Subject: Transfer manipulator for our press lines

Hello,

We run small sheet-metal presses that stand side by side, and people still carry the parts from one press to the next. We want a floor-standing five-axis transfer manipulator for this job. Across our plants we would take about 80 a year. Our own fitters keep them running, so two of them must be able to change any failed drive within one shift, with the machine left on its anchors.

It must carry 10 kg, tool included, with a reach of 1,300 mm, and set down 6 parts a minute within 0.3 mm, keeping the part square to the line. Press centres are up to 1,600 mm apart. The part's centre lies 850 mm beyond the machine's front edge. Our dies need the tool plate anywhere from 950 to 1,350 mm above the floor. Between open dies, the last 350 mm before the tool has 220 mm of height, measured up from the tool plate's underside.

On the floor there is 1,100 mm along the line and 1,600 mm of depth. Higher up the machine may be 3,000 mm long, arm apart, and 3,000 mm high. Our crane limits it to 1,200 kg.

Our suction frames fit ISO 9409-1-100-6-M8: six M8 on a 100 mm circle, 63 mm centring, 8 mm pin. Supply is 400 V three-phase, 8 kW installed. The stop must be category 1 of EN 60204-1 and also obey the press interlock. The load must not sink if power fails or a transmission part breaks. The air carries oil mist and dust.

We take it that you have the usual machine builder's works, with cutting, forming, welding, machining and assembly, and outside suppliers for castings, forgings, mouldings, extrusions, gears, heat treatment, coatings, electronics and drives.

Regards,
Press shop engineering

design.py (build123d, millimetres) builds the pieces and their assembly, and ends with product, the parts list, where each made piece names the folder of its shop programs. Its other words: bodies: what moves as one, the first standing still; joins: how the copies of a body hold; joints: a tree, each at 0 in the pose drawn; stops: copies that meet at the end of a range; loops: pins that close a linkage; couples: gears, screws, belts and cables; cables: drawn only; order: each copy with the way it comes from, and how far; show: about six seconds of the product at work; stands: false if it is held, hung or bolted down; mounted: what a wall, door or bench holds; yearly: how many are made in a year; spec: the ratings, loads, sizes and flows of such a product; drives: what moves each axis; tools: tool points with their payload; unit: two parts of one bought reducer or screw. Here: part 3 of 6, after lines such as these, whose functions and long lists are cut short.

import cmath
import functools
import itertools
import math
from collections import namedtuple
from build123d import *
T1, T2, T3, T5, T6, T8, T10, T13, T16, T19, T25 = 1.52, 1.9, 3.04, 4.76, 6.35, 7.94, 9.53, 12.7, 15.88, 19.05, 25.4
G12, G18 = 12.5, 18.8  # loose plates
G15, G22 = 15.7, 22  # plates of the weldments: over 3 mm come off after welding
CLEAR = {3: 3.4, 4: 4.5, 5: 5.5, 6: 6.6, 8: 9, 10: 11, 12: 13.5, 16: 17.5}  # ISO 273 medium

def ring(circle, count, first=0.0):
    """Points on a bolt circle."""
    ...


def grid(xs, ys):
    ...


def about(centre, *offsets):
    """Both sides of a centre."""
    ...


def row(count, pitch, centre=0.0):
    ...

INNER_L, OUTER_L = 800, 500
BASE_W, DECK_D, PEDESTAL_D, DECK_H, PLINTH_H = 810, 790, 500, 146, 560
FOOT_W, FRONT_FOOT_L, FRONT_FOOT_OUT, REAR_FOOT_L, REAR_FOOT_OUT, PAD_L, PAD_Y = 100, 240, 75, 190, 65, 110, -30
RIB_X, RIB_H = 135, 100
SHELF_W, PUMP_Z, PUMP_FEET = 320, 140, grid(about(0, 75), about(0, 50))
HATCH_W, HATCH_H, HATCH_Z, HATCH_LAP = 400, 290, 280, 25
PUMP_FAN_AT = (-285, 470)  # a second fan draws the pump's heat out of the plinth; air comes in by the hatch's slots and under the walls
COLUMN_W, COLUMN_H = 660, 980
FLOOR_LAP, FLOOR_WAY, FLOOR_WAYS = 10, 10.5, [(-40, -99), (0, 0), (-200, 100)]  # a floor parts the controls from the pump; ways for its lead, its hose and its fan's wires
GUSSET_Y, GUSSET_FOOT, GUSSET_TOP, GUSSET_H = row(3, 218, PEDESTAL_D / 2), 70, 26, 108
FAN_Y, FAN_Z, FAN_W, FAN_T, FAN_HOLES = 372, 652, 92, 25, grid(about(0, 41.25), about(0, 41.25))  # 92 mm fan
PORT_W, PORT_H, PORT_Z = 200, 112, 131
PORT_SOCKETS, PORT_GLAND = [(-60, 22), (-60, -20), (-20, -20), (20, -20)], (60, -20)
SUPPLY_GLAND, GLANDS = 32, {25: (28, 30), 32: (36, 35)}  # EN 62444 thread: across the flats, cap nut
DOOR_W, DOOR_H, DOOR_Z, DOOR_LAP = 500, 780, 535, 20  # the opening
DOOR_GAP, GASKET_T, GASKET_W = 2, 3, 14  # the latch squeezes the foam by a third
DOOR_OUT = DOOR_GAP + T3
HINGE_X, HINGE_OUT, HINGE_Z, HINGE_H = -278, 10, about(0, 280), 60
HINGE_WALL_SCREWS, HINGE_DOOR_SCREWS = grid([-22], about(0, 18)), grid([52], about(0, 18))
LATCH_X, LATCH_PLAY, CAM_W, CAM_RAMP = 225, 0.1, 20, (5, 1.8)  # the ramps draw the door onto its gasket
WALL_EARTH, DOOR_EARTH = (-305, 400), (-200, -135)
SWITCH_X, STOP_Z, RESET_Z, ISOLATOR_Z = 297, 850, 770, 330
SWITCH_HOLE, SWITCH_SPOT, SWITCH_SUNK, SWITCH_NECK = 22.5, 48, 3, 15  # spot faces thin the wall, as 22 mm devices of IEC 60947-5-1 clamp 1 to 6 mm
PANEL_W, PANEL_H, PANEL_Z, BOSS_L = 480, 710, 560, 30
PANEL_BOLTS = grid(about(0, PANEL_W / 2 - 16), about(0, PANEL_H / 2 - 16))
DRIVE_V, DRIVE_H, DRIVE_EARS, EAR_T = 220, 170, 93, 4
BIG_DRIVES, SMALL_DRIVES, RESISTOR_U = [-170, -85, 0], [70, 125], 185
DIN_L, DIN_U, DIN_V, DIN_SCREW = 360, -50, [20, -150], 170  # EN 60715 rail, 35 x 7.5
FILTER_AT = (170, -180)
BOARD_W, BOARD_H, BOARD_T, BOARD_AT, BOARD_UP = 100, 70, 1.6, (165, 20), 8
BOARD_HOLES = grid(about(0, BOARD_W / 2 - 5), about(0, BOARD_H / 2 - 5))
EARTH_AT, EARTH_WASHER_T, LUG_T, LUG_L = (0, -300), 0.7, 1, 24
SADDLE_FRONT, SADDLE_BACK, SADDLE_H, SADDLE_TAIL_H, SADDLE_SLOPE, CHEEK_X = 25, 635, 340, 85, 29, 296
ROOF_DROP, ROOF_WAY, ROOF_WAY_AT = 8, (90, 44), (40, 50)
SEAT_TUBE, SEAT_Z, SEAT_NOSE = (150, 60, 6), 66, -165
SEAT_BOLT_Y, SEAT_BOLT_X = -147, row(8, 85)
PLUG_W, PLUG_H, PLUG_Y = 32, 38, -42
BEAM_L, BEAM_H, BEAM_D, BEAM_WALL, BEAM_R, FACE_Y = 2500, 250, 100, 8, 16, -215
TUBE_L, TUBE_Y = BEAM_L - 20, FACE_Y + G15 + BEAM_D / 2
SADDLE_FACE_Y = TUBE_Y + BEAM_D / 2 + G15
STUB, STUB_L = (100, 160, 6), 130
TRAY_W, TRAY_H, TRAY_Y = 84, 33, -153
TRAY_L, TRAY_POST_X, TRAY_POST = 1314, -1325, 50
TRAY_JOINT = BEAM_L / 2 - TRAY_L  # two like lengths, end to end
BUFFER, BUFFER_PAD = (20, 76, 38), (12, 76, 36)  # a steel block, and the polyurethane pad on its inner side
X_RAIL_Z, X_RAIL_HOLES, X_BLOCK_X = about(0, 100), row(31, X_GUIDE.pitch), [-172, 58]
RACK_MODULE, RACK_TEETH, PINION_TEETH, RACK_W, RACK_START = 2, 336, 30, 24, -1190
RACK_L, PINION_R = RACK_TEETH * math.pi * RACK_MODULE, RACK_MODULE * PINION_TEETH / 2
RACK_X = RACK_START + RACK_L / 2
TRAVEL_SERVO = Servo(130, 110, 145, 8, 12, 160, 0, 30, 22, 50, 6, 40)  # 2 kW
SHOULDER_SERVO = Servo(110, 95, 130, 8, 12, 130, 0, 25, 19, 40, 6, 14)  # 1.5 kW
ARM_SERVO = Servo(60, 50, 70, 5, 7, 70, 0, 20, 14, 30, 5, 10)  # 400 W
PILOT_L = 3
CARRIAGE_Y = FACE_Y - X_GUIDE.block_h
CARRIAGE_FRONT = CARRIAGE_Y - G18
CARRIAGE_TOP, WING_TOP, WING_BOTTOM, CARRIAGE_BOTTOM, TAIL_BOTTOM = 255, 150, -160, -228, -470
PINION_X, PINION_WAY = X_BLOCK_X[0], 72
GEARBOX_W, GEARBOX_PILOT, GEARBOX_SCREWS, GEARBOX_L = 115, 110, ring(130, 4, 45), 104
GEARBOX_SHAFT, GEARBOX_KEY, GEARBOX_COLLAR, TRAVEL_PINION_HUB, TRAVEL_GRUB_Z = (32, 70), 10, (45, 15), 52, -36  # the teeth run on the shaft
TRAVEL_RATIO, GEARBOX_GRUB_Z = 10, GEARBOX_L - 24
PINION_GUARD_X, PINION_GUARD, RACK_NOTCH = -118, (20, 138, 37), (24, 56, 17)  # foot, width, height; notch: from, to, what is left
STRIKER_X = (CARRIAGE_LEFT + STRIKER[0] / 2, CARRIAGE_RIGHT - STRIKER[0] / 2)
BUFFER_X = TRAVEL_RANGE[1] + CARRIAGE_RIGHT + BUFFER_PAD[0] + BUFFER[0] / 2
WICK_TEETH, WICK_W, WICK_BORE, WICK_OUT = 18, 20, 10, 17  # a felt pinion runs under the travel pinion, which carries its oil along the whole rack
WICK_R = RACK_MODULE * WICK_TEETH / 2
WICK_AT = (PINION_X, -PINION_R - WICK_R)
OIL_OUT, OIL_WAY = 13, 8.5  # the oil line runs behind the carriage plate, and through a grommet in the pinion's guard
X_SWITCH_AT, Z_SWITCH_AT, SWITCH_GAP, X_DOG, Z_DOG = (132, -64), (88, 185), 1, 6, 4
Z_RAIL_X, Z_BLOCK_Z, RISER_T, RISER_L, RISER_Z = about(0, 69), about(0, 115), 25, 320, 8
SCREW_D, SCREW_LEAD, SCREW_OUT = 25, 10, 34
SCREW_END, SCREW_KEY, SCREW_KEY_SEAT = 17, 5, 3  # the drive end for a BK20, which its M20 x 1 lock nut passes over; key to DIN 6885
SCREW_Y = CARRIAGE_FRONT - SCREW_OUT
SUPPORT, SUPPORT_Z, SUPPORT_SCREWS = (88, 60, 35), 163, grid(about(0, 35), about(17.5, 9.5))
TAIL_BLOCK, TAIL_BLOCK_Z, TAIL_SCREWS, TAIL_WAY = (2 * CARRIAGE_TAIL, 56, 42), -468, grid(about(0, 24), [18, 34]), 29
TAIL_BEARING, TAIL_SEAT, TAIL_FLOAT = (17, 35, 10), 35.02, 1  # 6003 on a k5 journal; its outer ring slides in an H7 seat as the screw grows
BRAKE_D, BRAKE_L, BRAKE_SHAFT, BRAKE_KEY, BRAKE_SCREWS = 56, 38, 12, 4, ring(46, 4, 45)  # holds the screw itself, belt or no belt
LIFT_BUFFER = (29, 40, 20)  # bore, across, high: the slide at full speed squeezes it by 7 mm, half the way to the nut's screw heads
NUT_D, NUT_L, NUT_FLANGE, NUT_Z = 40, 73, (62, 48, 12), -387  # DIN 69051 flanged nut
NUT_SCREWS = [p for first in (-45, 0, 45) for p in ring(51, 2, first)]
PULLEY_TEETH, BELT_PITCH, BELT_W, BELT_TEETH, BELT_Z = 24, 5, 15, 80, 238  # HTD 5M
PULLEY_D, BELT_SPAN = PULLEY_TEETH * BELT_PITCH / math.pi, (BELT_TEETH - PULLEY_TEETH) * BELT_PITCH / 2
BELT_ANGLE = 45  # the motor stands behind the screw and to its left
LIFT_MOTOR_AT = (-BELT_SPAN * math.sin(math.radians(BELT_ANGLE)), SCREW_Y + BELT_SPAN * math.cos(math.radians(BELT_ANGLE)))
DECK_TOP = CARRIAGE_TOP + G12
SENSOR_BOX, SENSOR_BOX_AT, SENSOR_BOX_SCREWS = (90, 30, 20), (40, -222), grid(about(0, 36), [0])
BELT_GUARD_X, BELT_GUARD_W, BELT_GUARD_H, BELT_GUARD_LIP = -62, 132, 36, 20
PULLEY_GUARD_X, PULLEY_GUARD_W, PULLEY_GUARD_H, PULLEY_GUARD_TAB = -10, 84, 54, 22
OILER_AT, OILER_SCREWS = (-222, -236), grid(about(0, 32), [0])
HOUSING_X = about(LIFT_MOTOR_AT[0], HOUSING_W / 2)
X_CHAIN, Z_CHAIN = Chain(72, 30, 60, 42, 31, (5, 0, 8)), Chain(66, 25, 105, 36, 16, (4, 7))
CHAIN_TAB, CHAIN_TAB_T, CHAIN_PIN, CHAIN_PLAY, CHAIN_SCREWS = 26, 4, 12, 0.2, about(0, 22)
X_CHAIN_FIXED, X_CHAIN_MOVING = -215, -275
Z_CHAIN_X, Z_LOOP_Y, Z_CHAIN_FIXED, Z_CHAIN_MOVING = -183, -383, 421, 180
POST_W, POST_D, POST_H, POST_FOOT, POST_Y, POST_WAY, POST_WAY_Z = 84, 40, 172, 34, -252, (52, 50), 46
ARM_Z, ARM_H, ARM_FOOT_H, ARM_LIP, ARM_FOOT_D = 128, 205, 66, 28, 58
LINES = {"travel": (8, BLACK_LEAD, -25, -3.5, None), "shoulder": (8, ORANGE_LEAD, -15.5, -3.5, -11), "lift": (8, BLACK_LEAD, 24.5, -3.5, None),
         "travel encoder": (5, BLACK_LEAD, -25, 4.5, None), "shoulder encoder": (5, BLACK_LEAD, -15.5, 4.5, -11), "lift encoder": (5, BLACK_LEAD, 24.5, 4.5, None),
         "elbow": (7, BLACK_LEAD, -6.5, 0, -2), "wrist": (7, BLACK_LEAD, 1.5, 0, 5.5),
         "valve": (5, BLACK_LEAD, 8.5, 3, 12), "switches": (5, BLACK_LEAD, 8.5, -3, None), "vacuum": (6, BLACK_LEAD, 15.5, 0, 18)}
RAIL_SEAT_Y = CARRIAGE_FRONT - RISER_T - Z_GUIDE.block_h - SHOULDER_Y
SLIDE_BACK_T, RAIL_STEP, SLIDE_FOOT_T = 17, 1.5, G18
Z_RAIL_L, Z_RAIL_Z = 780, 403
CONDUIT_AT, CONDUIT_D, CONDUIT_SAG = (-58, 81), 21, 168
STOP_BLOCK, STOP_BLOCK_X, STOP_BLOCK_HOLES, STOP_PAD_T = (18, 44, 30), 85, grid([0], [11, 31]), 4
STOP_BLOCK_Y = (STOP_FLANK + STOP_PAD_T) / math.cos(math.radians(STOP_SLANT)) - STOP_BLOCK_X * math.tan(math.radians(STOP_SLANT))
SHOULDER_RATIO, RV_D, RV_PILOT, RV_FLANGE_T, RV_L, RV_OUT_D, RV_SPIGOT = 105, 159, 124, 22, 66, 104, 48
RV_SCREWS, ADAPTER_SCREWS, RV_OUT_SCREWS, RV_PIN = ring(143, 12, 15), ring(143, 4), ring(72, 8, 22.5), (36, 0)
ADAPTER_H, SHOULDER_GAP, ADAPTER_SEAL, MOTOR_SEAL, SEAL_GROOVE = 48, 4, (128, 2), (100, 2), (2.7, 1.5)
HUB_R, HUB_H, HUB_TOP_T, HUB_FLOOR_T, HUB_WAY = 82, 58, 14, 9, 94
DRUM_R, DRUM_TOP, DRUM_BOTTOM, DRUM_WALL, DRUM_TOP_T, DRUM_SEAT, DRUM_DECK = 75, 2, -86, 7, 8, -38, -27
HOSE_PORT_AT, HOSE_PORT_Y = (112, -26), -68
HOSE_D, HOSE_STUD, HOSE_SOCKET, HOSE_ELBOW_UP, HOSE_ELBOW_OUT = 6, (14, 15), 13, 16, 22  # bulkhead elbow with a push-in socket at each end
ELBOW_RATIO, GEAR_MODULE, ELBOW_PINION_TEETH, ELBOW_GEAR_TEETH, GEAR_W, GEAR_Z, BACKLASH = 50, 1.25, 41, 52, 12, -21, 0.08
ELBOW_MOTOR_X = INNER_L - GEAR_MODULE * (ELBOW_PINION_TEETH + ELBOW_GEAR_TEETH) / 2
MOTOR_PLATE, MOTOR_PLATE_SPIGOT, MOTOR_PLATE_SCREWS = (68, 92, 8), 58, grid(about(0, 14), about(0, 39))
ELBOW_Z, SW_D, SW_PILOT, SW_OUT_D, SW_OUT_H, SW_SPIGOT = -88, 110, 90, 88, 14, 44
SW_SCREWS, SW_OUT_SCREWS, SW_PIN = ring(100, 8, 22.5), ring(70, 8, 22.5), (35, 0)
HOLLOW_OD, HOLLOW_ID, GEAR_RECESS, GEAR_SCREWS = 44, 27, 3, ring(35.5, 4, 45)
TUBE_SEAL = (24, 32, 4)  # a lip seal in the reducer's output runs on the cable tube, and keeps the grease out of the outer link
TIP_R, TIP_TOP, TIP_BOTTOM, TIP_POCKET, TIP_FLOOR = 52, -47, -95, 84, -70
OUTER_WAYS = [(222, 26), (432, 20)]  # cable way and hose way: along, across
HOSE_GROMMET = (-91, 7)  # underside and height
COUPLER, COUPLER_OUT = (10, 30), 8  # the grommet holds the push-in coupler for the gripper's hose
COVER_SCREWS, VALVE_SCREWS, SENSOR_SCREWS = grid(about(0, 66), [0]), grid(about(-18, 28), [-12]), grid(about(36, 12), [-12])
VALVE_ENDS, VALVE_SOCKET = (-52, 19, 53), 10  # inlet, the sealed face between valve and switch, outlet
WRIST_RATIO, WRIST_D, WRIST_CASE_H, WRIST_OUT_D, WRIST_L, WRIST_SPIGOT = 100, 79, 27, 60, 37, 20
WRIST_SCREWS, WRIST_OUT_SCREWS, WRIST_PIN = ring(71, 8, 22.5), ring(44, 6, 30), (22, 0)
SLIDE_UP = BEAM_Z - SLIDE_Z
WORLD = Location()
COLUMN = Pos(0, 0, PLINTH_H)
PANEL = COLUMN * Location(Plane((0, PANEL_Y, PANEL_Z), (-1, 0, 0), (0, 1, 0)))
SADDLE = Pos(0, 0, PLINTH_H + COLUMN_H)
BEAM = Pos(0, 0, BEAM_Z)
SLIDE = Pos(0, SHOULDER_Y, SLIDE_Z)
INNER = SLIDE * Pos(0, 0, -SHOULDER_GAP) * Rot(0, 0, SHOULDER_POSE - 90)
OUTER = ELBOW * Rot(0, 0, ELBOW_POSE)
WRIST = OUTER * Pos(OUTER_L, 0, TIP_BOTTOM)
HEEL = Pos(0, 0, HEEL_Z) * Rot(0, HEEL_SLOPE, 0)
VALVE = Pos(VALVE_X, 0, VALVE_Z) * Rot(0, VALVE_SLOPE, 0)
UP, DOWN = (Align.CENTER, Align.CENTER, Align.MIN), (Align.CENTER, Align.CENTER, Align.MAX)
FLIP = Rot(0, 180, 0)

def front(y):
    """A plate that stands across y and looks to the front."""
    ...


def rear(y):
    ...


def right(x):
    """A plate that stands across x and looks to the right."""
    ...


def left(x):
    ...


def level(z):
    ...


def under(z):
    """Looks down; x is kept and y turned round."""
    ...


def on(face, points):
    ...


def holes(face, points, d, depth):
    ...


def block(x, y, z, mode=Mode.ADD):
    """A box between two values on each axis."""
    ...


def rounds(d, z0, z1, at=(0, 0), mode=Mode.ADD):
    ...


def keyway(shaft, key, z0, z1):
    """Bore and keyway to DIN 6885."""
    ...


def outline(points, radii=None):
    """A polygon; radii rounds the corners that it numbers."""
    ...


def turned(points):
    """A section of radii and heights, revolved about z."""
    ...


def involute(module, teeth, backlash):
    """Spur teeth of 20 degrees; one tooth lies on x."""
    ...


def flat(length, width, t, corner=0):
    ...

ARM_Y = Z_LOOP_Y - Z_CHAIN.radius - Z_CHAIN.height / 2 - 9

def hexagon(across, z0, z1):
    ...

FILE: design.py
def make_gearbox_case():
    s, adapter = TRAVEL_SERVO, GEARBOX_L - 16
    with BuildPart() as part:
        add(flat(GEARBOX_W, GEARBOX_W, 18, 8))
        rounds(GEARBOX_W - 8, 0, 34)
        add(level(32) * flat(GEARBOX_W, GEARBOX_W, adapter - 32, 10))
        add(level(adapter) * flat(s.flange, s.flange, GEARBOX_L - adapter, s.flange / 9))
        rounds(GEARBOX_PILOT - 0.02, -12, 0)
        holes(under(0), GEARBOX_SCREWS, 8, 18)
        holes(level(GEARBOX_L), ring(s.circle, 4, 45), s.screw, 16)
        holes(level(GEARBOX_L), [(0, 0)], s.pilot, PILOT_L + 1)
        rounds(GEARBOX_COLLAR[0] + 0.06, -12, 10, mode=Mode.SUBTRACT)
        rounds(90, 10, 50, mode=Mode.SUBTRACT)
        rounds(40.06, 50, GEARBOX_L, mode=Mode.SUBTRACT)
        rounds(52, 60, 72, mode=Mode.SUBTRACT)
        holes(left(-GEARBOX_W / 2), [(0, GEARBOX_GRUB_Z)], 8, GEARBOX_W / 2)
    return part.part


def make_gearbox_output():
    (shaft, length), (collar, collar_l) = GEARBOX_SHAFT, GEARBOX_COLLAR
    with BuildPart() as part:
        rounds(shaft, -length, 0)
        rounds(collar, -collar_l, 12)
        rounds(88, 10.05, 49.95)  # planet carrier
        block((0, shaft / 2 + 0.4 * GEARBOX_KEY), about(0, GEARBOX_KEY / 2), (2 - length, -collar_l - 3))
        rounds(13, 34, 50, mode=Mode.SUBTRACT)
    return part.part


def make_gearbox_input():
    s = TRAVEL_SERVO
    with BuildPart() as part:
        rounds(12, 35, 52)  # sun gear
        rounds(40, 50.5, GEARBOX_L - 6)
        rounds(50, 60.05, 71.95)
        keyway(s.shaft, s.key, GEARBOX_L - s.shaft_l, GEARBOX_L)
        holes(rear(20), [(0, GEARBOX_GRUB_Z)], 6, 20)
    return part.part


# ======== Bought: lift drive; heights from the beam's middle
SCREW_FOOT = TAIL_BLOCK_Z + TAIL_FLOAT + TAIL_BEARING[2]
SUPPORT_TOP = SUPPORT_Z + SUPPORT[2]


def make_ball_screw():  # the ball track is left plain
    with BuildPart() as part:
        rounds(SCREW_D, SCREW_FOOT, SUPPORT_Z - 2)
        rounds(TAIL_BEARING[0] + 0.01, TAIL_BLOCK_Z, SCREW_FOOT)
        rounds(BRAKE_SHAFT, TAIL_BLOCK_Z - 26, TAIL_BLOCK_Z)
        block((0, BRAKE_SHAFT / 2 + 0.4 * BRAKE_KEY), about(0, BRAKE_KEY / 2), (TAIL_BLOCK_Z - 24, TAIL_BLOCK_Z - 4))
        rounds(20, SUPPORT_Z - 2, SUPPORT_TOP + 14)
        rounds(SCREW_END, SUPPORT_TOP + 14, BELT_Z + 10)
        add(make_screw_key(), mode=Mode.SUBTRACT)
    return part.part


def make_screw_key():
    with BuildPart() as part:
        with BuildSketch(Plane.YZ.offset(SCREW_END / 2 - SCREW_KEY_SEAT)), Locations((0, BELT_Z - 7)):
            SlotOverall(25, SCREW_KEY, rotation=90)
        extrude(amount=SCREW_KEY)
    return part.part


def make_ball_nut():
    flange, flats, thick = NUT_FLANGE
    with BuildPart() as part:
        with BuildSketch():
            Circle(flange / 2)
            Rectangle(flange, flats, mode=Mode.INTERSECT)
        extrude(amount=-thick)
        rounds(NUT_D - 0.02, 0, NUT_L)
        rounds(SCREW_D + 0.06, -thick, NUT_L, mode=Mode.SUBTRACT)
        holes(level(0), NUT_SCREWS, CLEAR[6], thick)
    return part.part


def make_support_housing():
    width, depth, height = SUPPORT
    with BuildPart() as part:
        block(about(0, width / 2), (SCREW_OUT - depth, SCREW_OUT), (0, height))
        rounds(28.06, 0, height, mode=Mode.SUBTRACT)
        rounds(38, 4, height - 4, mode=Mode.SUBTRACT)
        holes(front(SCREW_OUT - depth), SUPPORT_SCREWS, CLEAR[8], depth)
        holes(front(SCREW_OUT - depth), SUPPORT_SCREWS, 14, 12)
    return part.part


def make_support_bearings():
    with BuildPart() as part:
        rounds(28, -2, SUPPORT[2] + 2)
        rounds(37.9, 4.03, SUPPORT[2] - 4.03)
        rounds(20, -2, SUPPORT[2] + 2, mode=Mode.SUBTRACT)
    return part.part


def make_screw_brake():
    with BuildPart() as part:
        rounds(BRAKE_D, -BRAKE_L, 0)
        rounds(22.06, -28, 0, mode=Mode.SUBTRACT)
        rounds(39, -14, -6, mode=Mode.SUBTRACT)
        holes(level(0), BRAKE_SCREWS, CLEAR[4], BRAKE_L)
    return part.part


def make_brake_disc():
    with BuildPart() as part:
        rounds(22, -26, -2)
        rounds(38, -13.95, -6.05)
        keyway(BRAKE_SHAFT, BRAKE_KEY, -26, 0)
    return part.part


def make_pulley(bore, key):  # teeth left plain
    with BuildPart() as part:
        rounds(PULLEY_D - 1.14, -9, 9)
        for z in (-10, 8.5):
            rounds(PULLEY_D + 5, z, z + 1.5)
        rounds(32, 10, 23)
        keyway(bore, key, -10, 23)
        holes(rear(16), [(0, 17)], 5, 16)
    return part.part


def make_belt():
    with BuildPart() as part:
        with BuildSketch():
            SlotCenterToCenter(BELT_SPAN, PULLEY_D + 2.4, rotation=90)
            SlotCenterToCenter(BELT_SPAN, PULLEY_D - 1.1, rotation=90, mode=Mode.SUBTRACT)
        extrude(amount=BELT_W / 2, both=True)
    return part.part


def make_buffer_pad():
    with BuildPart() as part:
        Box(*BUFFER_PAD, align=UP)
        fillet(part.edges().filter_by(Axis.X), 3)
    return part.part


def make_wick_spindle():
    """z = 0 is the carriage plate's back."""
    with BuildPart() as part:
        rounds(8, -12, 0)
        hexagon(13, 0, WICK_OUT - 0.1)
        rounds(WICK_BORE - 0.06, 0, WICK_OUT + WICK_W + 0.1)
        rounds(14, WICK_OUT + WICK_W + 0.1, WICK_OUT + WICK_W + 2)
    return part.part


def make_rack_wick():
    with BuildPart() as part:
        extrude(Plane.XY.offset(WICK_OUT) * involute(RACK_MODULE, WICK_TEETH, 0), WICK_W, dir=(0, 0, 1))
        holes(level(WICK_OUT + WICK_W), [(0, 0)], WICK_BORE, WICK_W)
    return part.part


def make_proximity_switch(length):
    with BuildPart() as part:
        rounds(12, 0, length)
        rounds(9, length, length + 6)
    return part.part


def make_sensor_box():
    with BuildPart() as part:
        add(flat(*SENSOR_BOX, 4))
        holes(level(SENSOR_BOX[2]), SENSOR_BOX_SCREWS, CLEAR[5], SENSOR_BOX[2])
        holes(level(SENSOR_BOX[2]), grid(row(4, 15), [0]), 8, 6)
    return part.part


def make_oiler():
    with BuildPart() as part:
        block(about(0, 40), about(0, 18), (0, 5))
        block(about(0, 24), about(0, 18), (0, 26))
        rounds(34, 26, 66)
        holes(level(5), OILER_SCREWS, CLEAR[5], 5)
    return part.part


# ======== Bought: cable chains; x runs along the chain from a pin, and y to the inside of its loop
def cheeks(c, pin, reach):
    """The two side plates at a hinge: the inner ones carry the pins, and the outer ones, which reach back, the eyes."""
    for side in (-1, 1):
        inner, middle, outer = (side * (c.width / 2 - k) for k in (6, 3, 0))
        z = (inner, middle - side * CHAIN_PLAY) if reach > 0 else (middle, outer)
        rounds(c.height, *z, (pin, 0))
        block((pin, pin + reach), about(0, c.height / 2), z)
        rounds(8 + CHAIN_PLAY * (reach < 0), inner, outer - side * 0.5 * (reach > 0), (pin, 0), Mode.ADD if reach > 0 else Mode.SUBTRACT)


def make_chain_link(c):
    with BuildPart() as part:
        cheeks(c, 0, c.pitch / 2)
        cheeks(c, c.pitch, -c.pitch / 2)
        for side in (-1, 1):
            block(about(c.pitch / 2, 2), about(0, c.height / 2), (side * (c.width / 2 - 6), side * c.width / 2))
            block(about(c.pitch / 2, 0.22 * c.pitch), about(side * (c.height / 2 - 2.5), 1.25), about(0, c.width / 2 - 6))  # cross bar
    return part.part


# name: chain, way from the pin, the foot's face and back, holes
ANCHORS = {"Tray anchor": (X_CHAIN, -1, -X_CHAIN.height / 2 - CHAIN_PLAY, CHAIN_TAB_T - X_CHAIN.height / 2 - CHAIN_PLAY, CLEAR[5]),
           "Deck anchor": (X_CHAIN, 1, X_CHAIN.height / 2 + CHAIN_PLAY, X_CHAIN.height / 2 + CHAIN_PLAY - CHAIN_TAB_T, CLEAR[5]),
           "Post anchor": (Z_CHAIN, -1, Z_LOOP_Y + Z_CHAIN.radius - POST_Y + T5, CHAIN_TAB_T - Z_CHAIN.height / 2, 5),
           "Arm anchor": (Z_CHAIN, 1, ARM_Y - Z_LOOP_Y + Z_CHAIN.radius, CHAIN_TAB_T - Z_CHAIN.height / 2, 5)}


def anchor_holes(along):
    return grid([along * (CHAIN_PIN + CHAIN_TAB / 2)], CHAIN_SCREWS)


def make_anchor(c, along, face, back, hole):
    tail, half = CHAIN_PIN + CHAIN_TAB, c.width / 2 - (3 if along > 0 else 1.5)
    lanes = [(d, (up, lane if c is X_CHAIN else across)) for d, _, lane, up, across in LINES.values() if c is X_CHAIN or across is not None]
    with BuildPart() as part:
        cheeks(c, 0, along * tail)
        block((along * (CHAIN_PIN + 4), along * tail), (face, back), about(0, half))
        block((along * (tail - 6), along * tail), about(0, c.height / 2), about(0, half))  # the split clamp that takes the pull of the cables
        for d, spot in lanes:
            holes(right(tail), [spot], d, 2 * tail)
        holes(front(min(face, back)), anchor_holes(along), hole, abs(face - back))
    return part.part


# ======== Bought: reducers; z = 0 is the output's face
RV_FLANGE_Z = SHOULDER_GAP + SLIDE_FOOT_T
SHOULDER_MOTOR_Z = RV_FLANGE_Z + RV_FLANGE_T + ADAPTER_H


def make_shoulder_case():
    with BuildPart() as part:
        rounds(RV_PILOT - 0.02, SHOULDER_GAP + 1, RV_L)
        rounds(RV_D, RV_FLANGE_Z, RV_FLANGE_Z + RV_FLANGE_T)
        rounds(RV_OUT_D + 0.06, 0, RV_L, mode=Mode.SUBTRACT)
        rounds(114, 14, RV_L - 8, mode=Mode.SUBTRACT)  # main bearings and pin ring
        holes(level(RV_FLANGE_Z + RV_FLANGE_T), RV_SCREWS + ADAPTER_SCREWS, 6, RV_FLANGE_T)
    return part.part


def make_shoulder_output():
    with BuildPart() as part:
        rounds(RV_OUT_D, 0, RV_L - 2)
        rounds(113.9, 14.03, 24)
        rounds(113.9, RV_L - 18, RV_L - 8.03)
        rounds(111, 27, RV_L - 21)  # cycloid discs
        rounds(RV_SPIGOT - 0.02, -4, 0)
        rounds(21, 6, RV_L, mode=Mode.SUBTRACT)
        rounds(32, 40, RV_L, mode=Mode.SUBTRACT)
        holes(under(0), RV_OUT_SCREWS, 10, 19)
        holes(under(0), [RV_PIN], 8, 12)
        rounds(8, -4, 6, mode=Mode.SUBTRACT)  # drain
    return part.part


def make_shoulder_input():
    s = SHOULDER_SERVO
    end = SHOULDER_MOTOR_Z - s.shaft_l
    with BuildPart() as part:
        rounds(20, 14, 44)
        rounds(30, 42, end + 30)
        keyway(s.shaft, s.key, end, end + 30)
        rounds(CLEAR[6], 14, end, mode=Mode.SUBTRACT)
    return part.part


SW_SEAT, HOLLOW_TOP = DRUM_SEAT - ELBOW_Z, GEAR_Z + GEAR_RECESS - ELBOW_Z


def make_elbow_case():
    with BuildPart() as part:
        rounds(SW_D, SW_OUT_H, SW_SEAT)
        rounds(SW_PILOT - 0.02, SW_SEAT, SW_SEAT + 5)
        rounds(78.06, SW_OUT_H, 42, mode=Mode.SUBTRACT)
        rounds(88, 17, 27, mode=Mode.SUBTRACT)  # crossed rollers
        rounds(HOLLOW_OD + 0.04, 0, SW_SEAT + 5, mode=Mode.SUBTRACT)
        holes(level(SW_SEAT), SW_SCREWS, CLEAR[5], SW_SEAT)
    return part.part


def make_elbow_output():
    with BuildPart() as part:
        rounds(SW_OUT_D, 0, SW_OUT_H - 0.5)
        rounds(78, 0, 28)
        rounds(87.9, 17.03, 26.97)
        rounds(66, 28, 41)  # flexspline
        rounds(SW_SPIGOT - 0.02, -4, 0)
        rounds(64, 18, 41, mode=Mode.SUBTRACT)
        rounds(HOLLOW_OD + 0.04, 6, 18, mode=Mode.SUBTRACT)
        rounds(HOLLOW_ID, -4, 6, mode=Mode.SUBTRACT)
        rounds(TUBE_SEAL[1], -TUBE_SEAL[2], 0, mode=Mode.SUBTRACT)
        holes(under(0), SW_OUT_SCREWS, 6, 12)
        holes(under(0), [SW_PIN], 6, 8)
    return part.part


def make_elbow_wave_generator():
    with BuildPart() as part:
        rounds(HOLLOW_OD - 0.02, 6.05, HOLLOW_TOP)
        rounds(63.5, 31, 41.95)
        rounds(HOLLOW_ID, 0, HOLLOW_TOP, mode=Mode.SUBTRACT)
        holes(level(HOLLOW_TOP), GEAR_SCREWS, 3, 9)
    return part.part


def make_wrist_case():
    with BuildPart() as part:
        rounds(WRIST_D, WRIST_L - WRIST_CASE_H, WRIST_L)
        rounds(ARM_SERVO.pilot - 0.02, WRIST_L, WRIST_L + PILOT_L)
        rounds(54.06, 0, WRIST_L - 1, mode=Mode.SUBTRACT)
        rounds(62, 13, 21, mode=Mode.SUBTRACT)  # crossed rollers
        rounds(44, 0, WRIST_L + PILOT_L, mode=Mode.SUBTRACT)
        holes(level(WRIST_L), WRIST_SCREWS, CLEAR[4], WRIST_L)
    return part.part


def make_wrist_output():
    with BuildPart() as part:
        rounds(WRIST_OUT_D, 0, WRIST_L - WRIST_CASE_H - 0.5)
        rounds(54, 0, 22)
        rounds(61.9, 13.03, 20.97)
        rounds(45, 22, WRIST_L - 2)  # flexspline
        rounds(WRIST_SPIGOT - 0.02, -4, 0)
        rounds(43.5, 14, WRIST_L, mode=Mode.SUBTRACT)
        holes(under(0), WRIST_OUT_SCREWS, 4, 10)
        holes(under(0), [WRIST_PIN], 5, 7)
    return part.part


def make_wrist_wave_generator():
    with BuildPart() as part:
        rounds(43, 27, WRIST_L - 2)
        rounds(26, 27, WRIST_L + 14)
        keyway(ARM_SERVO.shaft, ARM_SERVO.key, 27, WRIST_L + 14)
        holes(rear(13), [(0, WRIST_L + 8)], 4, 13)
    return part.part


# ======== Bought: fittings
def make_gland(size, *ways):
    across, cap = GLANDS[size]
    with BuildPart() as part:
        hexagon(across, 0, 6)
        turned([(0, -9), (size / 2, -9), (size / 2, 6), (cap / 2, 6), (cap / 2, 16), (cap / 2 - 1.5, 19), (0, 19)])
        for d, spot in ways:
            rounds(d, -9, 19, spot, Mode.SUBTRACT)
    return part.part


def make_socket():
    with BuildPart() as part:
        hexagon(23, 0, 3)
        rounds(20, -14, 11)
        rounds(16, 4, 11, mode=Mode.SUBTRACT)
        for spot in ring(8, 5):
            rounds(1.6, 4, 9, spot)
        block((7, 9), about(0, 1), (4, 11))  # key
    return part.part


def make_hose_elbow():
    stud, length = HOSE_STUD
    with BuildPart() as part:
        rounds(stud, -length, 0)
        hexagon(17, 0, 5)
        rounds(20, 5, 26)
        fillet(part.edges().group_by(Axis.Z)[-1], 5)
        with Locations(rear(0) * Pos(0, HOSE_ELBOW_UP)):
            Cylinder(7, HOSE_ELBOW_OUT, align=UP)
            Cylinder(2, HOSE_ELBOW_OUT, align=UP, mode=Mode.SUBTRACT)
        rounds(4.5, -length, HOSE_ELBOW_UP + 2.5, mode=Mode.SUBTRACT)
        holes(rear(HOSE_ELBOW_OUT), [(0, HOSE_ELBOW_UP)], HOSE_D, HOSE_SOCKET)
        holes(under(-length), [(0, 0)], HOSE_D, HOSE_SOCKET)
    return part.part


def make_hose_coupler():
    across, length = COUPLER
    with BuildPart() as part:
        rounds(across, 0, length)
        rounds(4, 0, length, mode=Mode.SUBTRACT)
        holes(level(length), [(0, 0)], HOSE_D, HOSE_SOCKET)
        holes(under(0), [(0, 0)], HOSE_D, HOSE_SOCKET)
    return part.part


def make_lip_seal(shaft, bore, width):
    """The lip is drawn a little into its shaft, and the rim into its bore."""
    lip, rim = shaft / 2 - 0.15, bore / 2 + 0.1
    with BuildPart() as part:
        turned([(lip + 1, 0), (rim, 0), (rim, width), (rim - 1, width), (rim - 1, 1.2), (lip + 1.6, 1.2), (lip + 0.9, width - 0.6), (lip, width - 1.2)])
    return part.part


def make_edge_trim(width, height, corner, t, lip):
    """A rubber channel round an opening in sheet of thickness t."""
    with BuildPart() as part:
        add(level(-1) * flat(width + 2 * lip, height + 2 * lip, t + 2, corner + lip - 0.01))
        add(flat(width + 3 * lip, height + 3 * lip, t), mode=Mode.SUBTRACT)
        add(flat(width, height, t, corner - 0.01))
        add(level(-1) * flat(width - 4, height - 4, t + 2, corner - 2.01), mode=Mode.SUBTRACT)
    return part.part


def roof_lane(name):
    _, _, lane, up, _ = LINES[name]
    return -1.3 * lane, 2 * up


def make_cable_entry():
    with BuildPart() as part:
        add(make_edge_trim(*ROOF_WAY, ROOF_WAY[1] / 2, T3, 3))
        add(level(-1) * flat(ROOF_WAY[0] - 2, ROOF_WAY[1] - 2, T3 + 2, ROOF_WAY[1] / 2 - 1.01))
        for name, (d, *_) in LINES.items():
            holes(level(T3 + 1), [roof_lane(name)], d, T3 + 2)
    return part.part


def make_seat_plug():
    with BuildPart() as part:
        add(flat(PLUG_W + 5, PLUG_H + 5, 2, 4))
        add(level(-9) * flat(PLUG_W, PLUG_H, 9, 3))
        block(about(0, 6), about(0, PLUG_H / 2 + 0.5), (-T5 - 1.5, -T5))  # barbs
        add(level(-9) * flat(PLUG_W - 4, PLUG_H - 4, 9, 1), mode=Mode.SUBTRACT)
    return part.part


def make_fan():
    with BuildPart() as part:
        add(flat(FAN_W, FAN_W, FAN_T, 6))
        rounds(FAN_W - 4, 0, FAN_T, mode=Mode.SUBTRACT)
        rounds(36, 0, FAN_T - 2)
        for turn in (45, 135):
            with Locations(Rot(0, 0, turn)):
                Box(FAN_W, 4, 3, align=UP)
        with PolarLocations(29, 7), Locations(level(13) * Rot(35, 0, 0)):
            Box(26, 22, 1.5)
        holes(level(FAN_T), FAN_HOLES, CLEAR[4], FAN_T)
    return part.part


def make_fan_guard():
    with BuildPart() as part:
        with BuildSketch():
            for radius in (43, 35, 27, 19):
                Circle(radius)
                Circle(radius - 1.4, mode=Mode.SUBTRACT)
            Circle(11)
            for turn in (45, 135):
                Rectangle(2 * math.hypot(*FAN_HOLES[0]), 2, rotation=turn)
            with Locations(*FAN_HOLES):
                Circle(4.5)
                Circle(CLEAR[4] / 2, mode=Mode.SUBTRACT)
        extrude(amount=1.6)
    return part.part


def make_air_filter():
    with BuildPart() as part:
        add(flat(FAN_W + 4, FAN_W + 4, 10, 6))
        with GridLocations(0, 8, 1, 9):
            Box(68, 4, 10, align=UP, mode=Mode.SUBTRACT)
        holes(level(10), FAN_HOLES, CLEAR[4], 10)
    return part.part

def make_wall_leaf():
    """Drawn from behind: x runs to the left, and z = 0 is the wall."""
    with BuildPart() as part:
        block((0, 32), about(0, HINGE_H / 2), (0, 4))
        with Locations(level(HINGE_OUT) * Rot(90, 0, 0)):
            Cylinder(7, HINGE_H)
            Box(18, 2 * HINGE_OUT, HINGE_H / 3 + 0.2, mode=Mode.SUBTRACT)
            Cylinder(3, HINGE_H)
        holes(level(4), [(-x, z) for x, z in HINGE_WALL_SCREWS], CLEAR[5], 4)
    return part.part


def make_door_leaf():
    with BuildPart() as part:
        block((-62, -9), about(0, HINGE_H / 2), (DOOR_OUT, DOOR_OUT + 4))
        block((-10, 0), about(0, HINGE_H / 6), (DOOR_OUT + 1, DOOR_OUT + 4))
        with Locations(level(HINGE_OUT) * Rot(90, 0, 0)):
            Cylinder(7, HINGE_H / 3)
            Cylinder(3.04, HINGE_H, mode=Mode.SUBTRACT)
        holes(level(DOOR_OUT + 4), [(-x, z) for x, z in HINGE_DOOR_SCREWS], CLEAR[5], 4)
    return part.part


def make_door_gasket():
    with BuildPart() as part:
        add(flat(DOOR_W + 2 * GASKET_W + 4, DOOR_H + 2 * GASKET_W + 4, GASKET_T, 12))
        add(flat(DOOR_W + 4, DOOR_H + 4, GASKET_T, 12), mode=Mode.SUBTRACT)
    return part.part


LATCH_GRIP = DOOR_OUT + T8 + LATCH_PLAY


def make_latch_barrel():
    with BuildPart() as part:
        turned([(5.04, 0.1 - LATCH_GRIP), (9.5, 0.1 - LATCH_GRIP), (9.5, 0), (14, 0), (12, 5), (7.5, 5), (7.5, -2), (5.04, -2)])
    return part.part


def make_latch_spindle():
    with BuildPart() as part:
        rounds(10, -LATCH_GRIP, 0)
        rounds(14, -1.95, 1)
        block(about(0, 3.5), about(0, 3.5), (1, 5))
        block(about(0, 3.5), about(0, 3.5), (-LATCH_GRIP - T3 + 0.2, -LATCH_GRIP))
        rounds(5, -LATCH_GRIP - T3, -4, mode=Mode.SUBTRACT)
    return part.part


def make_stop_button():
    with BuildPart() as part:
        turned([(0, -SWITCH_NECK), (11, -SWITCH_NECK), (11, 0), (15, 0), (15, 8), (10, 8), (10, 18), (20, 18), (20, 25), (12, 30), (0, 31)])
    return part.part


def make_reset_button():
    with BuildPart() as part:
        turned([(0, -SWITCH_NECK), (11, -SWITCH_NECK), (11, 0), (15, 0), (15, 10), (11.5, 10), (11.5, 9), (0, 9)])
    return part.part


def make_isolator_handle():
    with BuildPart() as part:
        rounds(22, -SWITCH_NECK, 0)
        rounds(46, 0, 10)
        block(about(0, 5), about(0, 21), (10, 28))
    return part.part


def make_contact_block(depth):
    with BuildPart() as part:
        add(flat(32, 32, depth, 4))
        rounds(22, 0, 12, mode=Mode.SUBTRACT)
    return part.part


# ======== Bought: controls; z = 0 is the panel
def make_eared_unit(width, depth, sockets=0):
    """A drive, resistor or filter with a lug at each end."""
    with BuildPart() as part:
        Box(width, DRIVE_H, depth, align=UP)
        Box(width - 10, 2 * DRIVE_EARS + 14, EAR_T, align=UP)
        holes(level(EAR_T), grid([0], about(0, DRIVE_EARS)), CLEAR[4], EAR_T)
        if sockets:
            block(about(0, 14), (62, 78), (depth - 1, depth), Mode.SUBTRACT)  # display
            with Locations(*on(level(depth), grid([0], row(sockets, 40, -15)))):
                Box(20, 28, 10, align=UP)
            with Locations(*on(level(10), grid([width / 2 - 5, width / 2 - 11], [0]))):
                Box(3, DRIVE_H, depth / 2, align=UP, mode=Mode.SUBTRACT)  # cooling ducts
    return part.part


def make_din_rail():
    with BuildPart() as part:
        side = [(13.5, 0), (13.5, 6.5), (17.5, 6.5), (17.5, 7.5), (12.5, 7.5), (12.5, 1)]
        extrude(Plane.YZ * outline(side + [(-y, z) for y, z in reversed(side)]), DIN_L / 2, both=True)
        holes(level(1), grid(about(0, DIN_SCREW), [0]), CLEAR[4], 1)
    return part.part


def make_din_unit(width, height, depth):
    """A device that clips on the rail, with a row of terminals above and below its front."""
    with BuildPart() as part:
        block(about(0, width / 2), about(0, height / 2), (4, depth - 14))
        block(about(0, width / 2), about(0, height / 2 - 16), (4, depth))
        block(about(0, width / 2), about(0, 15), (4, 7.5), Mode.SUBTRACT)
        block(about(0, width / 2), about(0, 17.5), (6.5, 7.5), Mode.SUBTRACT)
        holes(level(depth - 14), grid(row(int(width // 11), 10), about(0, height / 2 - 8)), 5, 4)
    return part.part


def make_vacuum_pump():
    with BuildPart() as part:
        add(flat(180, 124, 5, 8))
        block(about(0, 55), about(0, 35), (5, 30))
        with Locations(level(72) * Rot(0, 90, 0)):
            Cylinder(44, 240)
            Cylinder(54, 110)
        for x in about(0, 92):
            rounds(56, 72, 150, (x, 0))
        add(level(150) * flat(250, 70, 22, 20))
        rounds(14, 172, 186)
        holes(level(5), PUMP_FEET, CLEAR[6], 5)
    return part.part


def hose_socket(face):
    with Locations(face):
        Cylinder(5, VALVE_SOCKET, align=UP)
        Cylinder(HOSE_D / 2, VALVE_SOCKET, align=UP, mode=Mode.SUBTRACT)


def make_vacuum_valve():
    with BuildPart() as part:
        block(VALVE_ENDS[:2], about(-12, 9), (0, 22))
        block(about(-18, 18), about(-12, 9), (22, 46))  # coil
        hose_socket(left(VALVE_ENDS[0]) * Pos(12, 7))
        holes(level(22), VALVE_SCREWS, CLEAR[4], 22)
    return part.part


def make_vacuum_switch():
    with BuildPart() as part:
        block(VALVE_ENDS[1:], about(-12, 9), (0, 12))
        hose_socket(right(VALVE_ENDS[2]) * Pos(-12, 6))
        block(about(36, 7), about(-12, 9), (12, 34))
        holes(level(12), SENSOR_SCREWS, CLEAR[4], 12)
    return part.part


# ======== Where the copies stand
COLUMN_AXIS = COLUMN * Pos(0, PEDESTAL_D / 2)
PORT = COLUMN * front(0) * Pos(0, PORT_Z)
FAN, VENT = COLUMN * left(-COLUMN_W / 2) * Pos(-FAN_Y, FAN_Z), COLUMN * right(COLUMN_W / 2) * Pos(PEDESTAL_D - FAN_Y, COLUMN_H - FAN_Z)
FANS = [FAN, front(PEDESTAL_D) * Pos(*PUMP_FAN_AT) * FLIP]
BACK_WALL = COLUMN * rear(PEDESTAL_D)
RESET = BACK_WALL * Pos(-SWITCH_X, RESET_Z)
HINGES = on(BACK_WALL, grid([-HINGE_X], [DOOR_Z + z for z in HINGE_Z]))
LATCH, STOP, ISOLATOR = BACK_WALL * Pos(-LATCH_X, DOOR_Z, DOOR_OUT), BACK_WALL * Pos(-SWITCH_X, STOP_Z), BACK_WALL * Pos(-SWITCH_X, ISOLATOR_Z)
# The earth studs of panel, column and door: the face that the lug lies on, and the sheet's thickness
EARTHS = [(PANEL * Pos(*EARTH_AT), T5), (COLUMN * front(PEDESTAL_D - T8) * Pos(*WALL_EARTH), T8), (COLUMN * front(PEDESTAL_D + DOOR_GAP) * Pos(0, DOOR_Z) * Pos(*DOOR_EARTH), T3)]
PUMP, BOARD = Pos(0, PEDESTAL_D / 2, PUMP_Z), PANEL * Pos(*BOARD_AT, BOARD_UP)
FACE, CARRIAGE = BEAM * front(FACE_Y), BEAM * front(CARRIAGE_FRONT)
BUFFERS = on(FACE, grid(about(0, BUFFER_X), [0]))
RAILS, RACK = on(FACE, grid([0], X_RAIL_Z)), FACE * Pos(RACK_X, 0)
PINION_GUARDS = [BEAM * Pos(PINION_GUARD_X, 0) * rear(CARRIAGE_Y)]
GEARBOX = CARRIAGE * Pos(PINION_X, 0, G12)
RACK_PHASE = (PINION_X - RACK_START - math.pi * RACK_MODULE / 2) % (math.pi * RACK_MODULE)
PINION = GEARBOX * Rot(0, 0, 90 + math.degrees(RACK_PHASE / PINION_R) - 180 / PINION_TEETH)
WICK = BEAM * Pos(WICK_AT[0], 0, WICK_AT[1]) * rear(CARRIAGE_Y) * Rot(0, 0, 90)
RISERS = [place * Rot(0, 0, turn) for place, turn in zip(on(CARRIAGE, grid(Z_RAIL_X, [RISER_Z])), (180, 0))]
SCREW = BEAM * Pos(0, SCREW_Y)
PULLEYS = [SCREW * under(BELT_Z), BEAM * Pos(*LIFT_MOTOR_AT, BELT_Z) * Rot(0, 0, 90)]
DECK, POST, ARM = BEAM * level(DECK_TOP), BEAM * Pos(Z_CHAIN_X, POST_Y, DECK_TOP), BEAM * Pos(0, ARM_Y, ARM_Z)
BELT_GUARD, PULLEY_GUARD = BEAM * Pos(BELT_GUARD_X, LIFT_MOTOR_AT[1], CARRIAGE_TOP), DECK * Pos(PULLEY_GUARD_X, SCREW_Y)
OILER = BEAM * Pos(*OILER_AT) * under(CARRIAGE_TOP)
RAIL_SEAT = SLIDE * rear(RAIL_SEAT_Y)
Z_RAILS = [p * Rot(0, 0, 90) for p in on(RAIL_SEAT, grid(Z_RAIL_X, [Z_RAIL_Z]))]
STOP_BLOCKS = [SLIDE * Pos(x, STOP_BLOCK_Y, -STOP_BLOCK[2] / 2) * turn for x, turn in zip(about(0, STOP_BLOCK_X), (FLIP, WORLD))]
REDUCER = SLIDE * level(-SHOULDER_GAP)
ADAPTER = REDUCER * level(RV_FLANGE_Z + RV_FLANGE_T)
HUB_COVER, HEEL_COVER, VALVE_SEAT = INNER * under(-HUB_H), OUTER * HEEL * under(0), OUTER * VALVE
ELBOW_PLATE = INNER * Pos(ELBOW_MOTOR_X, 0, DRUM_TOP)
ELBOW_PINION, ELBOW_GEAR = INNER * Pos(ELBOW_MOTOR_X, 0, GEAR_Z) * Rot(0, 0, 180 / ELBOW_PINION_TEETH), INNER * Pos(INNER_L, 0, GEAR_Z)
TOOL = WRIST * level(-WRIST_L)
HOSE_OUTLET = OUTER * Pos(OUTER_WAYS[1][0], 0, HOSE_GROMMET[0])
HOSE_PORT = INNER * front(HOSE_PORT_Y) * Pos(*HOSE_PORT_AT)
TRAVEL_MOTOR = GEARBOX * level(GEARBOX_L) * Rot(0, 0, 90)
LIFT_MOTOR = DECK * Pos(*LIFT_MOTOR_AT) * Rot(0, 0, 90)
SHOULDER_MOTOR = REDUCER * level(SHOULDER_MOTOR_Z)
ELBOW_MOTOR = ELBOW_PLATE * level(MOTOR_PLATE[2]) * Rot(0, 0, 180)
WRIST_MOTOR = OUTER * Pos(OUTER_L, 0, TIP_FLOOR) * Rot(0, 0, 180)
X_SWITCH_L, Z_SWITCH_L = 68, 92
X_SWITCH = FACE * Pos(*X_SWITCH_AT, X_DOG + SWITCH_GAP)
Z_SWITCH = RAIL_SEAT * Pos(-Z_SWITCH_AT[0], SLIDE_UP + Z_SWITCH_AT[1], Z_DOG + SWITCH_GAP)
SCREW_BRAKE = SCREW * level(TAIL_BLOCK_Z)

# A chain's frame stands on its fixed pin; its end is the moving pin in that frame.
X_CHAIN_LOW, X_CHAIN_HIGH = (z + X_CHAIN.height / 2 + CHAIN_PLAY for z in (BEAM_H / 2 + T2, DECK_TOP))
CHAINS = {"travel": (X_CHAIN, BEAM * rear(TRAY_Y) * Pos(CHAIN_PIN - X_CHAIN_FIXED, X_CHAIN_LOW), lambda travel: (X_CHAIN_FIXED - X_CHAIN_MOVING - travel, X_CHAIN_HIGH - X_CHAIN_LOW)),
          "lift": (Z_CHAIN, BEAM * right(Z_CHAIN_X) * Pos(Z_LOOP_Y + Z_CHAIN.radius, Z_CHAIN_FIXED + CHAIN_PIN) * Rot(0, 0, 90), lambda lift: (Z_CHAIN_MOVING - Z_CHAIN_FIXED + lift, 2 * Z_CHAIN.radius))}


def loop_bend(c):
    return 2 * math.degrees(math.asin(c.pitch / 2 / c.radius))


def chain_bends(axis, value=0.0):
    """The angle at each hinge: two straight runs, the loop between them, and the camber."""
    c, _, end = CHAINS[axis]
    bends = lambda start, span: [loop_bend(c) * max(min(k + 1, start + span) - max(k, start), 0) for k in range(c.links - len(c.camber))] + list(c.camber)
    miss = lambda *loop: sum(cmath.rect(c.pitch, math.radians(a)) for a in itertools.accumulate(bends(*loop))) - complex(*end(value))
    span = 175 / loop_bend(c)
    start = (c.links - span + end(value)[0] / c.pitch) / 2
    for _ in range(40):
        off = miss(start, span)
        a, b = (miss(start + 1e-5, span) - off) / 1e-5, (miss(start, span + 1e-5) - off) / 1e-5
        det = (a.conjugate() * b).imag
        start, span = start - 0.6 * (off.conjugate() * b).imag / det, span - 0.6 * (a.conjugate() * off).imag / det
    return bends(start, span)


def chain_links(axis):
    c, place, _ = CHAINS[axis]
    return list(itertools.accumulate(chain_bends(axis), lambda before, bend: before * Pos(c.pitch, 0) * Rot(0, 0, bend), initial=place * Pos(-c.pitch, 0)))[1:]


def chain_end(axis):
    _, place, end = CHAINS[axis]
    return place * Pos(*end(0)) * Rot(0, 0, 180)


# name: place on the panel, rail, width, height, depth
DIN_UNITS = {"Power supply": (-170, 0, 60, 125, 120), "PLC": (-70, 0, 130, 90, 85), "Fibre module": (14, 0, 30, 90, 85), "Safety relay": (56, 0, 45, 100, 115),
             "Breaker": (-182, 1, 54, 85, 78), "Control breaker": (-136, 1, 36, 85, 78), "Main contactor": (-94, 1, 45, 80, 95), "Second contactor": (-48, 1, 45, 80, 95),
             "Terminal strip": (34, 1, 112, 56, 52), "Drive breaker": (110, 1, 36, 85, 78), "Fuse terminals": (96, 0, 33, 70, 60)}
BIG_DRIVE, SMALL_DRIVE, RESISTOR, MAINS_FILTER = (70, 175, 4), (42, 150, 4), (40, 22), (60, 70)

PLACES = {
    "Front foot": [Pos(x, FOOT_W / 2 - DECK_D, z) * turn for x, z, turn in zip(about(0, BASE_W / 2 + FRONT_FOOT_OUT - FRONT_FOOT_L / 2), (T16, 0), (FLIP, WORLD))],
    "Rear foot": [Pos(x, PEDESTAL_D + REAR_FOOT_OUT - REAR_FOOT_L / 2, z) * turn * Rot(0, 0, 90) for x, z, turn in zip(about(0, (BASE_W - FOOT_W) / 2), (T16, 0), (FLIP, WORLD))],
    "Middle pad": on(WORLD, grid(about(0, (BASE_W - FOOT_W) / 2), [PAD_Y])),
    "Base side": [right(-BASE_W / 2), right(BASE_W / 2 - T10)],
    "Plinth front": [front(T10)],
    "Plinth back": [front(PEDESTAL_D)],
    "Pump shelf": [PUMP * level(-T10)],
    "Deck front": [front(T10 - DECK_D) * Pos(0, (DECK_H - T13 + T16) / 2)],
    "Deck rib": [right(x - T10 / 2) * Pos((T10 - DECK_D) / 2, DECK_H - T13 - RIB_H / 2) for x in about(0, RIB_X)],
    "Deck plate": [level(DECK_H - T13)],
    "Plinth top": [COLUMN_AXIS * level(-G22)],
    "Plinth hatch": [front(PEDESTAL_D + T3) * Pos(0, HATCH_Z)],
    "Vacuum pump": [PUMP],
    "Column flange": [COLUMN_AXIS],
    "Column floor": [COLUMN_AXIS * level(G15)],
    "Floor grommet": on(COLUMN_AXIS * level(G15), FLOOR_WAYS),
    "Column front": [COLUMN * front(T8)],
    "Column side": [COLUMN * right(-COLUMN_W / 2), COLUMN * Pos(0, PEDESTAL_D, COLUMN_H) * right(COLUMN_W / 2 - T8) * Rot(0, 0, 180)],  # the right one stands on its head: air comes in low, at the front
    "Column back": [COLUMN * front(PEDESTAL_D)],
    "Column top": [SADDLE * level(-G15)],
    "Gusset": [COLUMN * Pos(side * COLUMN_W / 2, y, G15) * Rot(0, 0, 90 - 90 * side) * front(T16 / 2) for side in (-1, 1) for y in GUSSET_Y],
    "Panel boss": on(PANEL * level(-T5 - BOSS_L), PANEL_BOLTS),
    "Control panel": [PANEL * level(-T5)],
    "Large drive": on(PANEL, grid(BIG_DRIVES, [DRIVE_V])),
    "Small drive": on(PANEL, grid(SMALL_DRIVES, [DRIVE_V])),
    "Braking resistor": [PANEL * Pos(RESISTOR_U, DRIVE_V)],
    "Mains filter": [PANEL * Pos(*FILTER_AT)],
    "Top hat rail": on(PANEL, grid([DIN_U], DIN_V)),
    **{name: [PANEL * Pos(u, DIN_V[rail])] for name, (u, rail, *_) in DIN_UNITS.items()},
    "Board spacer": on(BOARD * level(-BOARD_UP), BOARD_HOLES),
    "Interface board": [BOARD],
    "Earth washer": [face for face, _ in EARTHS],
    "Earth lug": [face * level(EARTH_WASHER_T) for face, _ in EARTHS],
    "Earth nut": [face * level(EARTH_WASHER_T + LUG_T) for face, _ in EARTHS],
    "Connector plate": [PORT],
    "Socket": on(PORT * level(T5), PORT_SOCKETS),
    "Supply gland": [PORT * Pos(*PORT_GLAND, T5)],
    "Conduit gland": [SLIDE * Pos(*CONDUIT_AT) * under(0), HUB_COVER * level(T5)],
    "Fan": FANS,
    "Fan guard": [place * level(FAN_T) for place in FANS],
    "Air filter": [VENT],
    "Stop button": [STOP * level(-SWITCH_SUNK)],
    "Stop contacts": [STOP * under(-T8)],
    "Reset button": [RESET * level(-SWITCH_SUNK)],
    "Reset contacts": [RESET * under(-T8)],
    "Isolator handle": [ISOLATOR * level(-SWITCH_SUNK)],
    "Isolator": [ISOLATOR * under(-T8)],
    "Wall leaf": HINGES,
    "Door leaf": HINGES,
    "Door leaf nut": [p for hinge in HINGES for p in on(hinge * under(DOOR_GAP), [(-x, z) for x, z in HINGE_DOOR_SCREWS])],
    "Door": [COLUMN * front(PEDESTAL_D + DOOR_OUT) * Pos(0, DOOR_Z)],
    "Door gasket": [COLUMN * front(PEDESTAL_D + DOOR_GAP) * Pos(0, DOOR_Z)],
    "Latch barrel": [LATCH],
    "Latch spindle": [LATCH],
    "Latch nut": [LATCH * under(-T3)],
    "Latch cam": [LATCH * level(-LATCH_GRIP - T3) * Rot(0, 0, 180)],
    "Saddle base": [SADDLE],
    "Saddle cheek": [SADDLE * right(-CHEEK_X), SADDLE * right(CHEEK_X - T10)],
    "Saddle roof": [SADDLE],
    "Saddle face": [BEAM * front(SADDLE_FACE_Y + G15)],
    "Seat tube": [SADDLE * Pos(0, SADDLE_FRONT - SEAT_TUBE[0] / 2, SEAT_Z - SEAT_TUBE[1] / 2)],
    "Seat cap": [SADDLE * right(x) * Pos(SADDLE_FRONT - SEAT_TUBE[0] / 2, SEAT_Z - SEAT_TUBE[1] / 2) for x in (-COLUMN_W / 2, COLUMN_W / 2 - T5)],
    "Seat plug": [SADDLE * Pos(0, SADDLE_FRONT - SEAT_TUBE[0] / 2 + PLUG_Y, SEAT_Z - SEAT_TUBE[1] / 2) * side for side in (left(-COLUMN_W / 2), right(COLUMN_W / 2))],
    "Seat plate": [SADDLE * level(SEAT_Z)],
    "Roof grommet": [SADDLE * Pos(*ROOF_WAY_AT, SADDLE_H - ROOF_DROP - T3)],
    "Beam tube": [BEAM * Pos(0, TUBE_Y)],
    "Beam face": [FACE * level(-G15)],
    "Right beam face": [FACE * level(-G15)],
    "Beam back pad": [BEAM * rear(TUBE_Y + BEAM_D / 2)],
    "Beam sole": [BEAM * Pos(0, SEAT_BOLT_Y, -BEAM_H / 2 - G15)],
    "Beam cap": [BEAM * right(x) * Pos(TUBE_Y, 0) for x in (-TUBE_L / 2 - T10, TUBE_L / 2)],
    "Beam stub": [BEAM * Pos(-TUBE_L / 2 - T10 - STUB_L / 2, TUBE_Y)],
    "End plate": [BEAM * right(-TUBE_L / 2 - 2 * T10 - STUB_L)],
    "Tray post": [BEAM * Pos(TRAY_POST_X, TRAY_Y, STUB[1] / 2)],
    "Chain tray": [BEAM * Pos(TRAY_JOINT, TRAY_Y, BEAM_H / 2) * Rot(0, 0, turn) for turn in (180, 0)],
    "Buffer block": BUFFERS,
    "Buffer pad": on(FACE * level(BUFFER[2] - BUFFER_PAD[2]), grid(about(0, BUFFER_X - (BUFFER[0] + BUFFER_PAD[0]) / 2), [0])),
    "Striker": [BEAM * Pos(x, 0) * rear(CARRIAGE_Y) for x in STRIKER_X],
    "Wick spindle": [WICK],
    "Rack wick": [WICK * Rot(0, 0, math.degrees(RACK_PHASE / WICK_R))],
    "Travel rail": RAILS,
    "Travel block": on(FACE, grid(X_BLOCK_X, X_RAIL_Z)),
    "Rack": [RACK],
    "Tray anchor": [CHAINS["travel"][1]],
    "Travel link": chain_links("travel"),
    "Deck anchor": [chain_end("travel")],
    "Carriage plate": [CARRIAGE * level(-G18)],
    "Pinion guard": PINION_GUARDS,
    "Oil grommet": [PINION_GUARDS[0] * right(-T2 / 2) * Pos(WICK_AT[1], OIL_OUT)],
    "Mesh plate": [GEARBOX * level(-G12)],
    "Gearbox case": [GEARBOX],
    "Gearbox output": [PINION],
    "Gearbox input": [GEARBOX * Rot(0, 0, 90)],
    "Travel pinion": [PINION],
    **{f"Travel {part}": [TRAVEL_MOTOR] for part in ("motor", "stator", "rotor", "encoder")},
    "Travel switch": [X_SWITCH],
    "Lift switch": [Z_SWITCH],
    "Switch nut": on(CARRIAGE, [X_SWITCH_AT, Z_SWITCH_AT]),
    "Riser": RISERS,
    "Lift block": [p * Rot(0, 0, 90) for p in on(RAIL_SEAT, grid(Z_RAIL_X, [SLIDE_UP + RISER_Z + z for z in Z_BLOCK_Z]))],
    "Ball screw": [SCREW],
    "Screw key": [SCREW],
    "Ball nut": [SCREW * level(NUT_Z)],
    "Nut block": [SCREW * level(NUT_Z)],
    "Lift buffer": [SCREW * level(z) for z in (TAIL_BLOCK_Z + TAIL_BLOCK[2], SUPPORT_Z - LIFT_BUFFER[2])],
    "Screw brake": [SCREW_BRAKE],
    "Brake disc": [SCREW_BRAKE],
    "Support housing": [SCREW * level(SUPPORT_Z)],
    "Support bearings": [SCREW * level(SUPPORT_Z)],
    "Lock nut": [SCREW * level(SUPPORT_TOP + 2)],
    "Tail block": [SCREW * level(TAIL_BLOCK_Z)],
    "Tail inner ring": [SCREW * level(SCREW_FOOT - TAIL_BEARING[2])],
    "Tail outer ring": [SCREW * level(SCREW_FOOT - TAIL_BEARING[2])],
    "Screw pulley": PULLEYS[:1],
    "Pulley": PULLEYS[1:],
    "Lift belt": [SCREW * Rot(0, 0, BELT_ANGLE) * Pos(0, BELT_SPAN / 2, BELT_Z)],
    "Carriage deck": [DECK * level(-G12)],
    **{f"Lift {part}": [LIFT_MOTOR] for part in ("motor", "stator", "rotor", "brake", "encoder")},
    "Belt guard": [BELT_GUARD],
    "Pulley guard": [PULLEY_GUARD],
    "Housing front": [BEAM],
    "Housing side": [BEAM * right(x) for x in (HOUSING_X[0], HOUSING_X[1] - T2)],
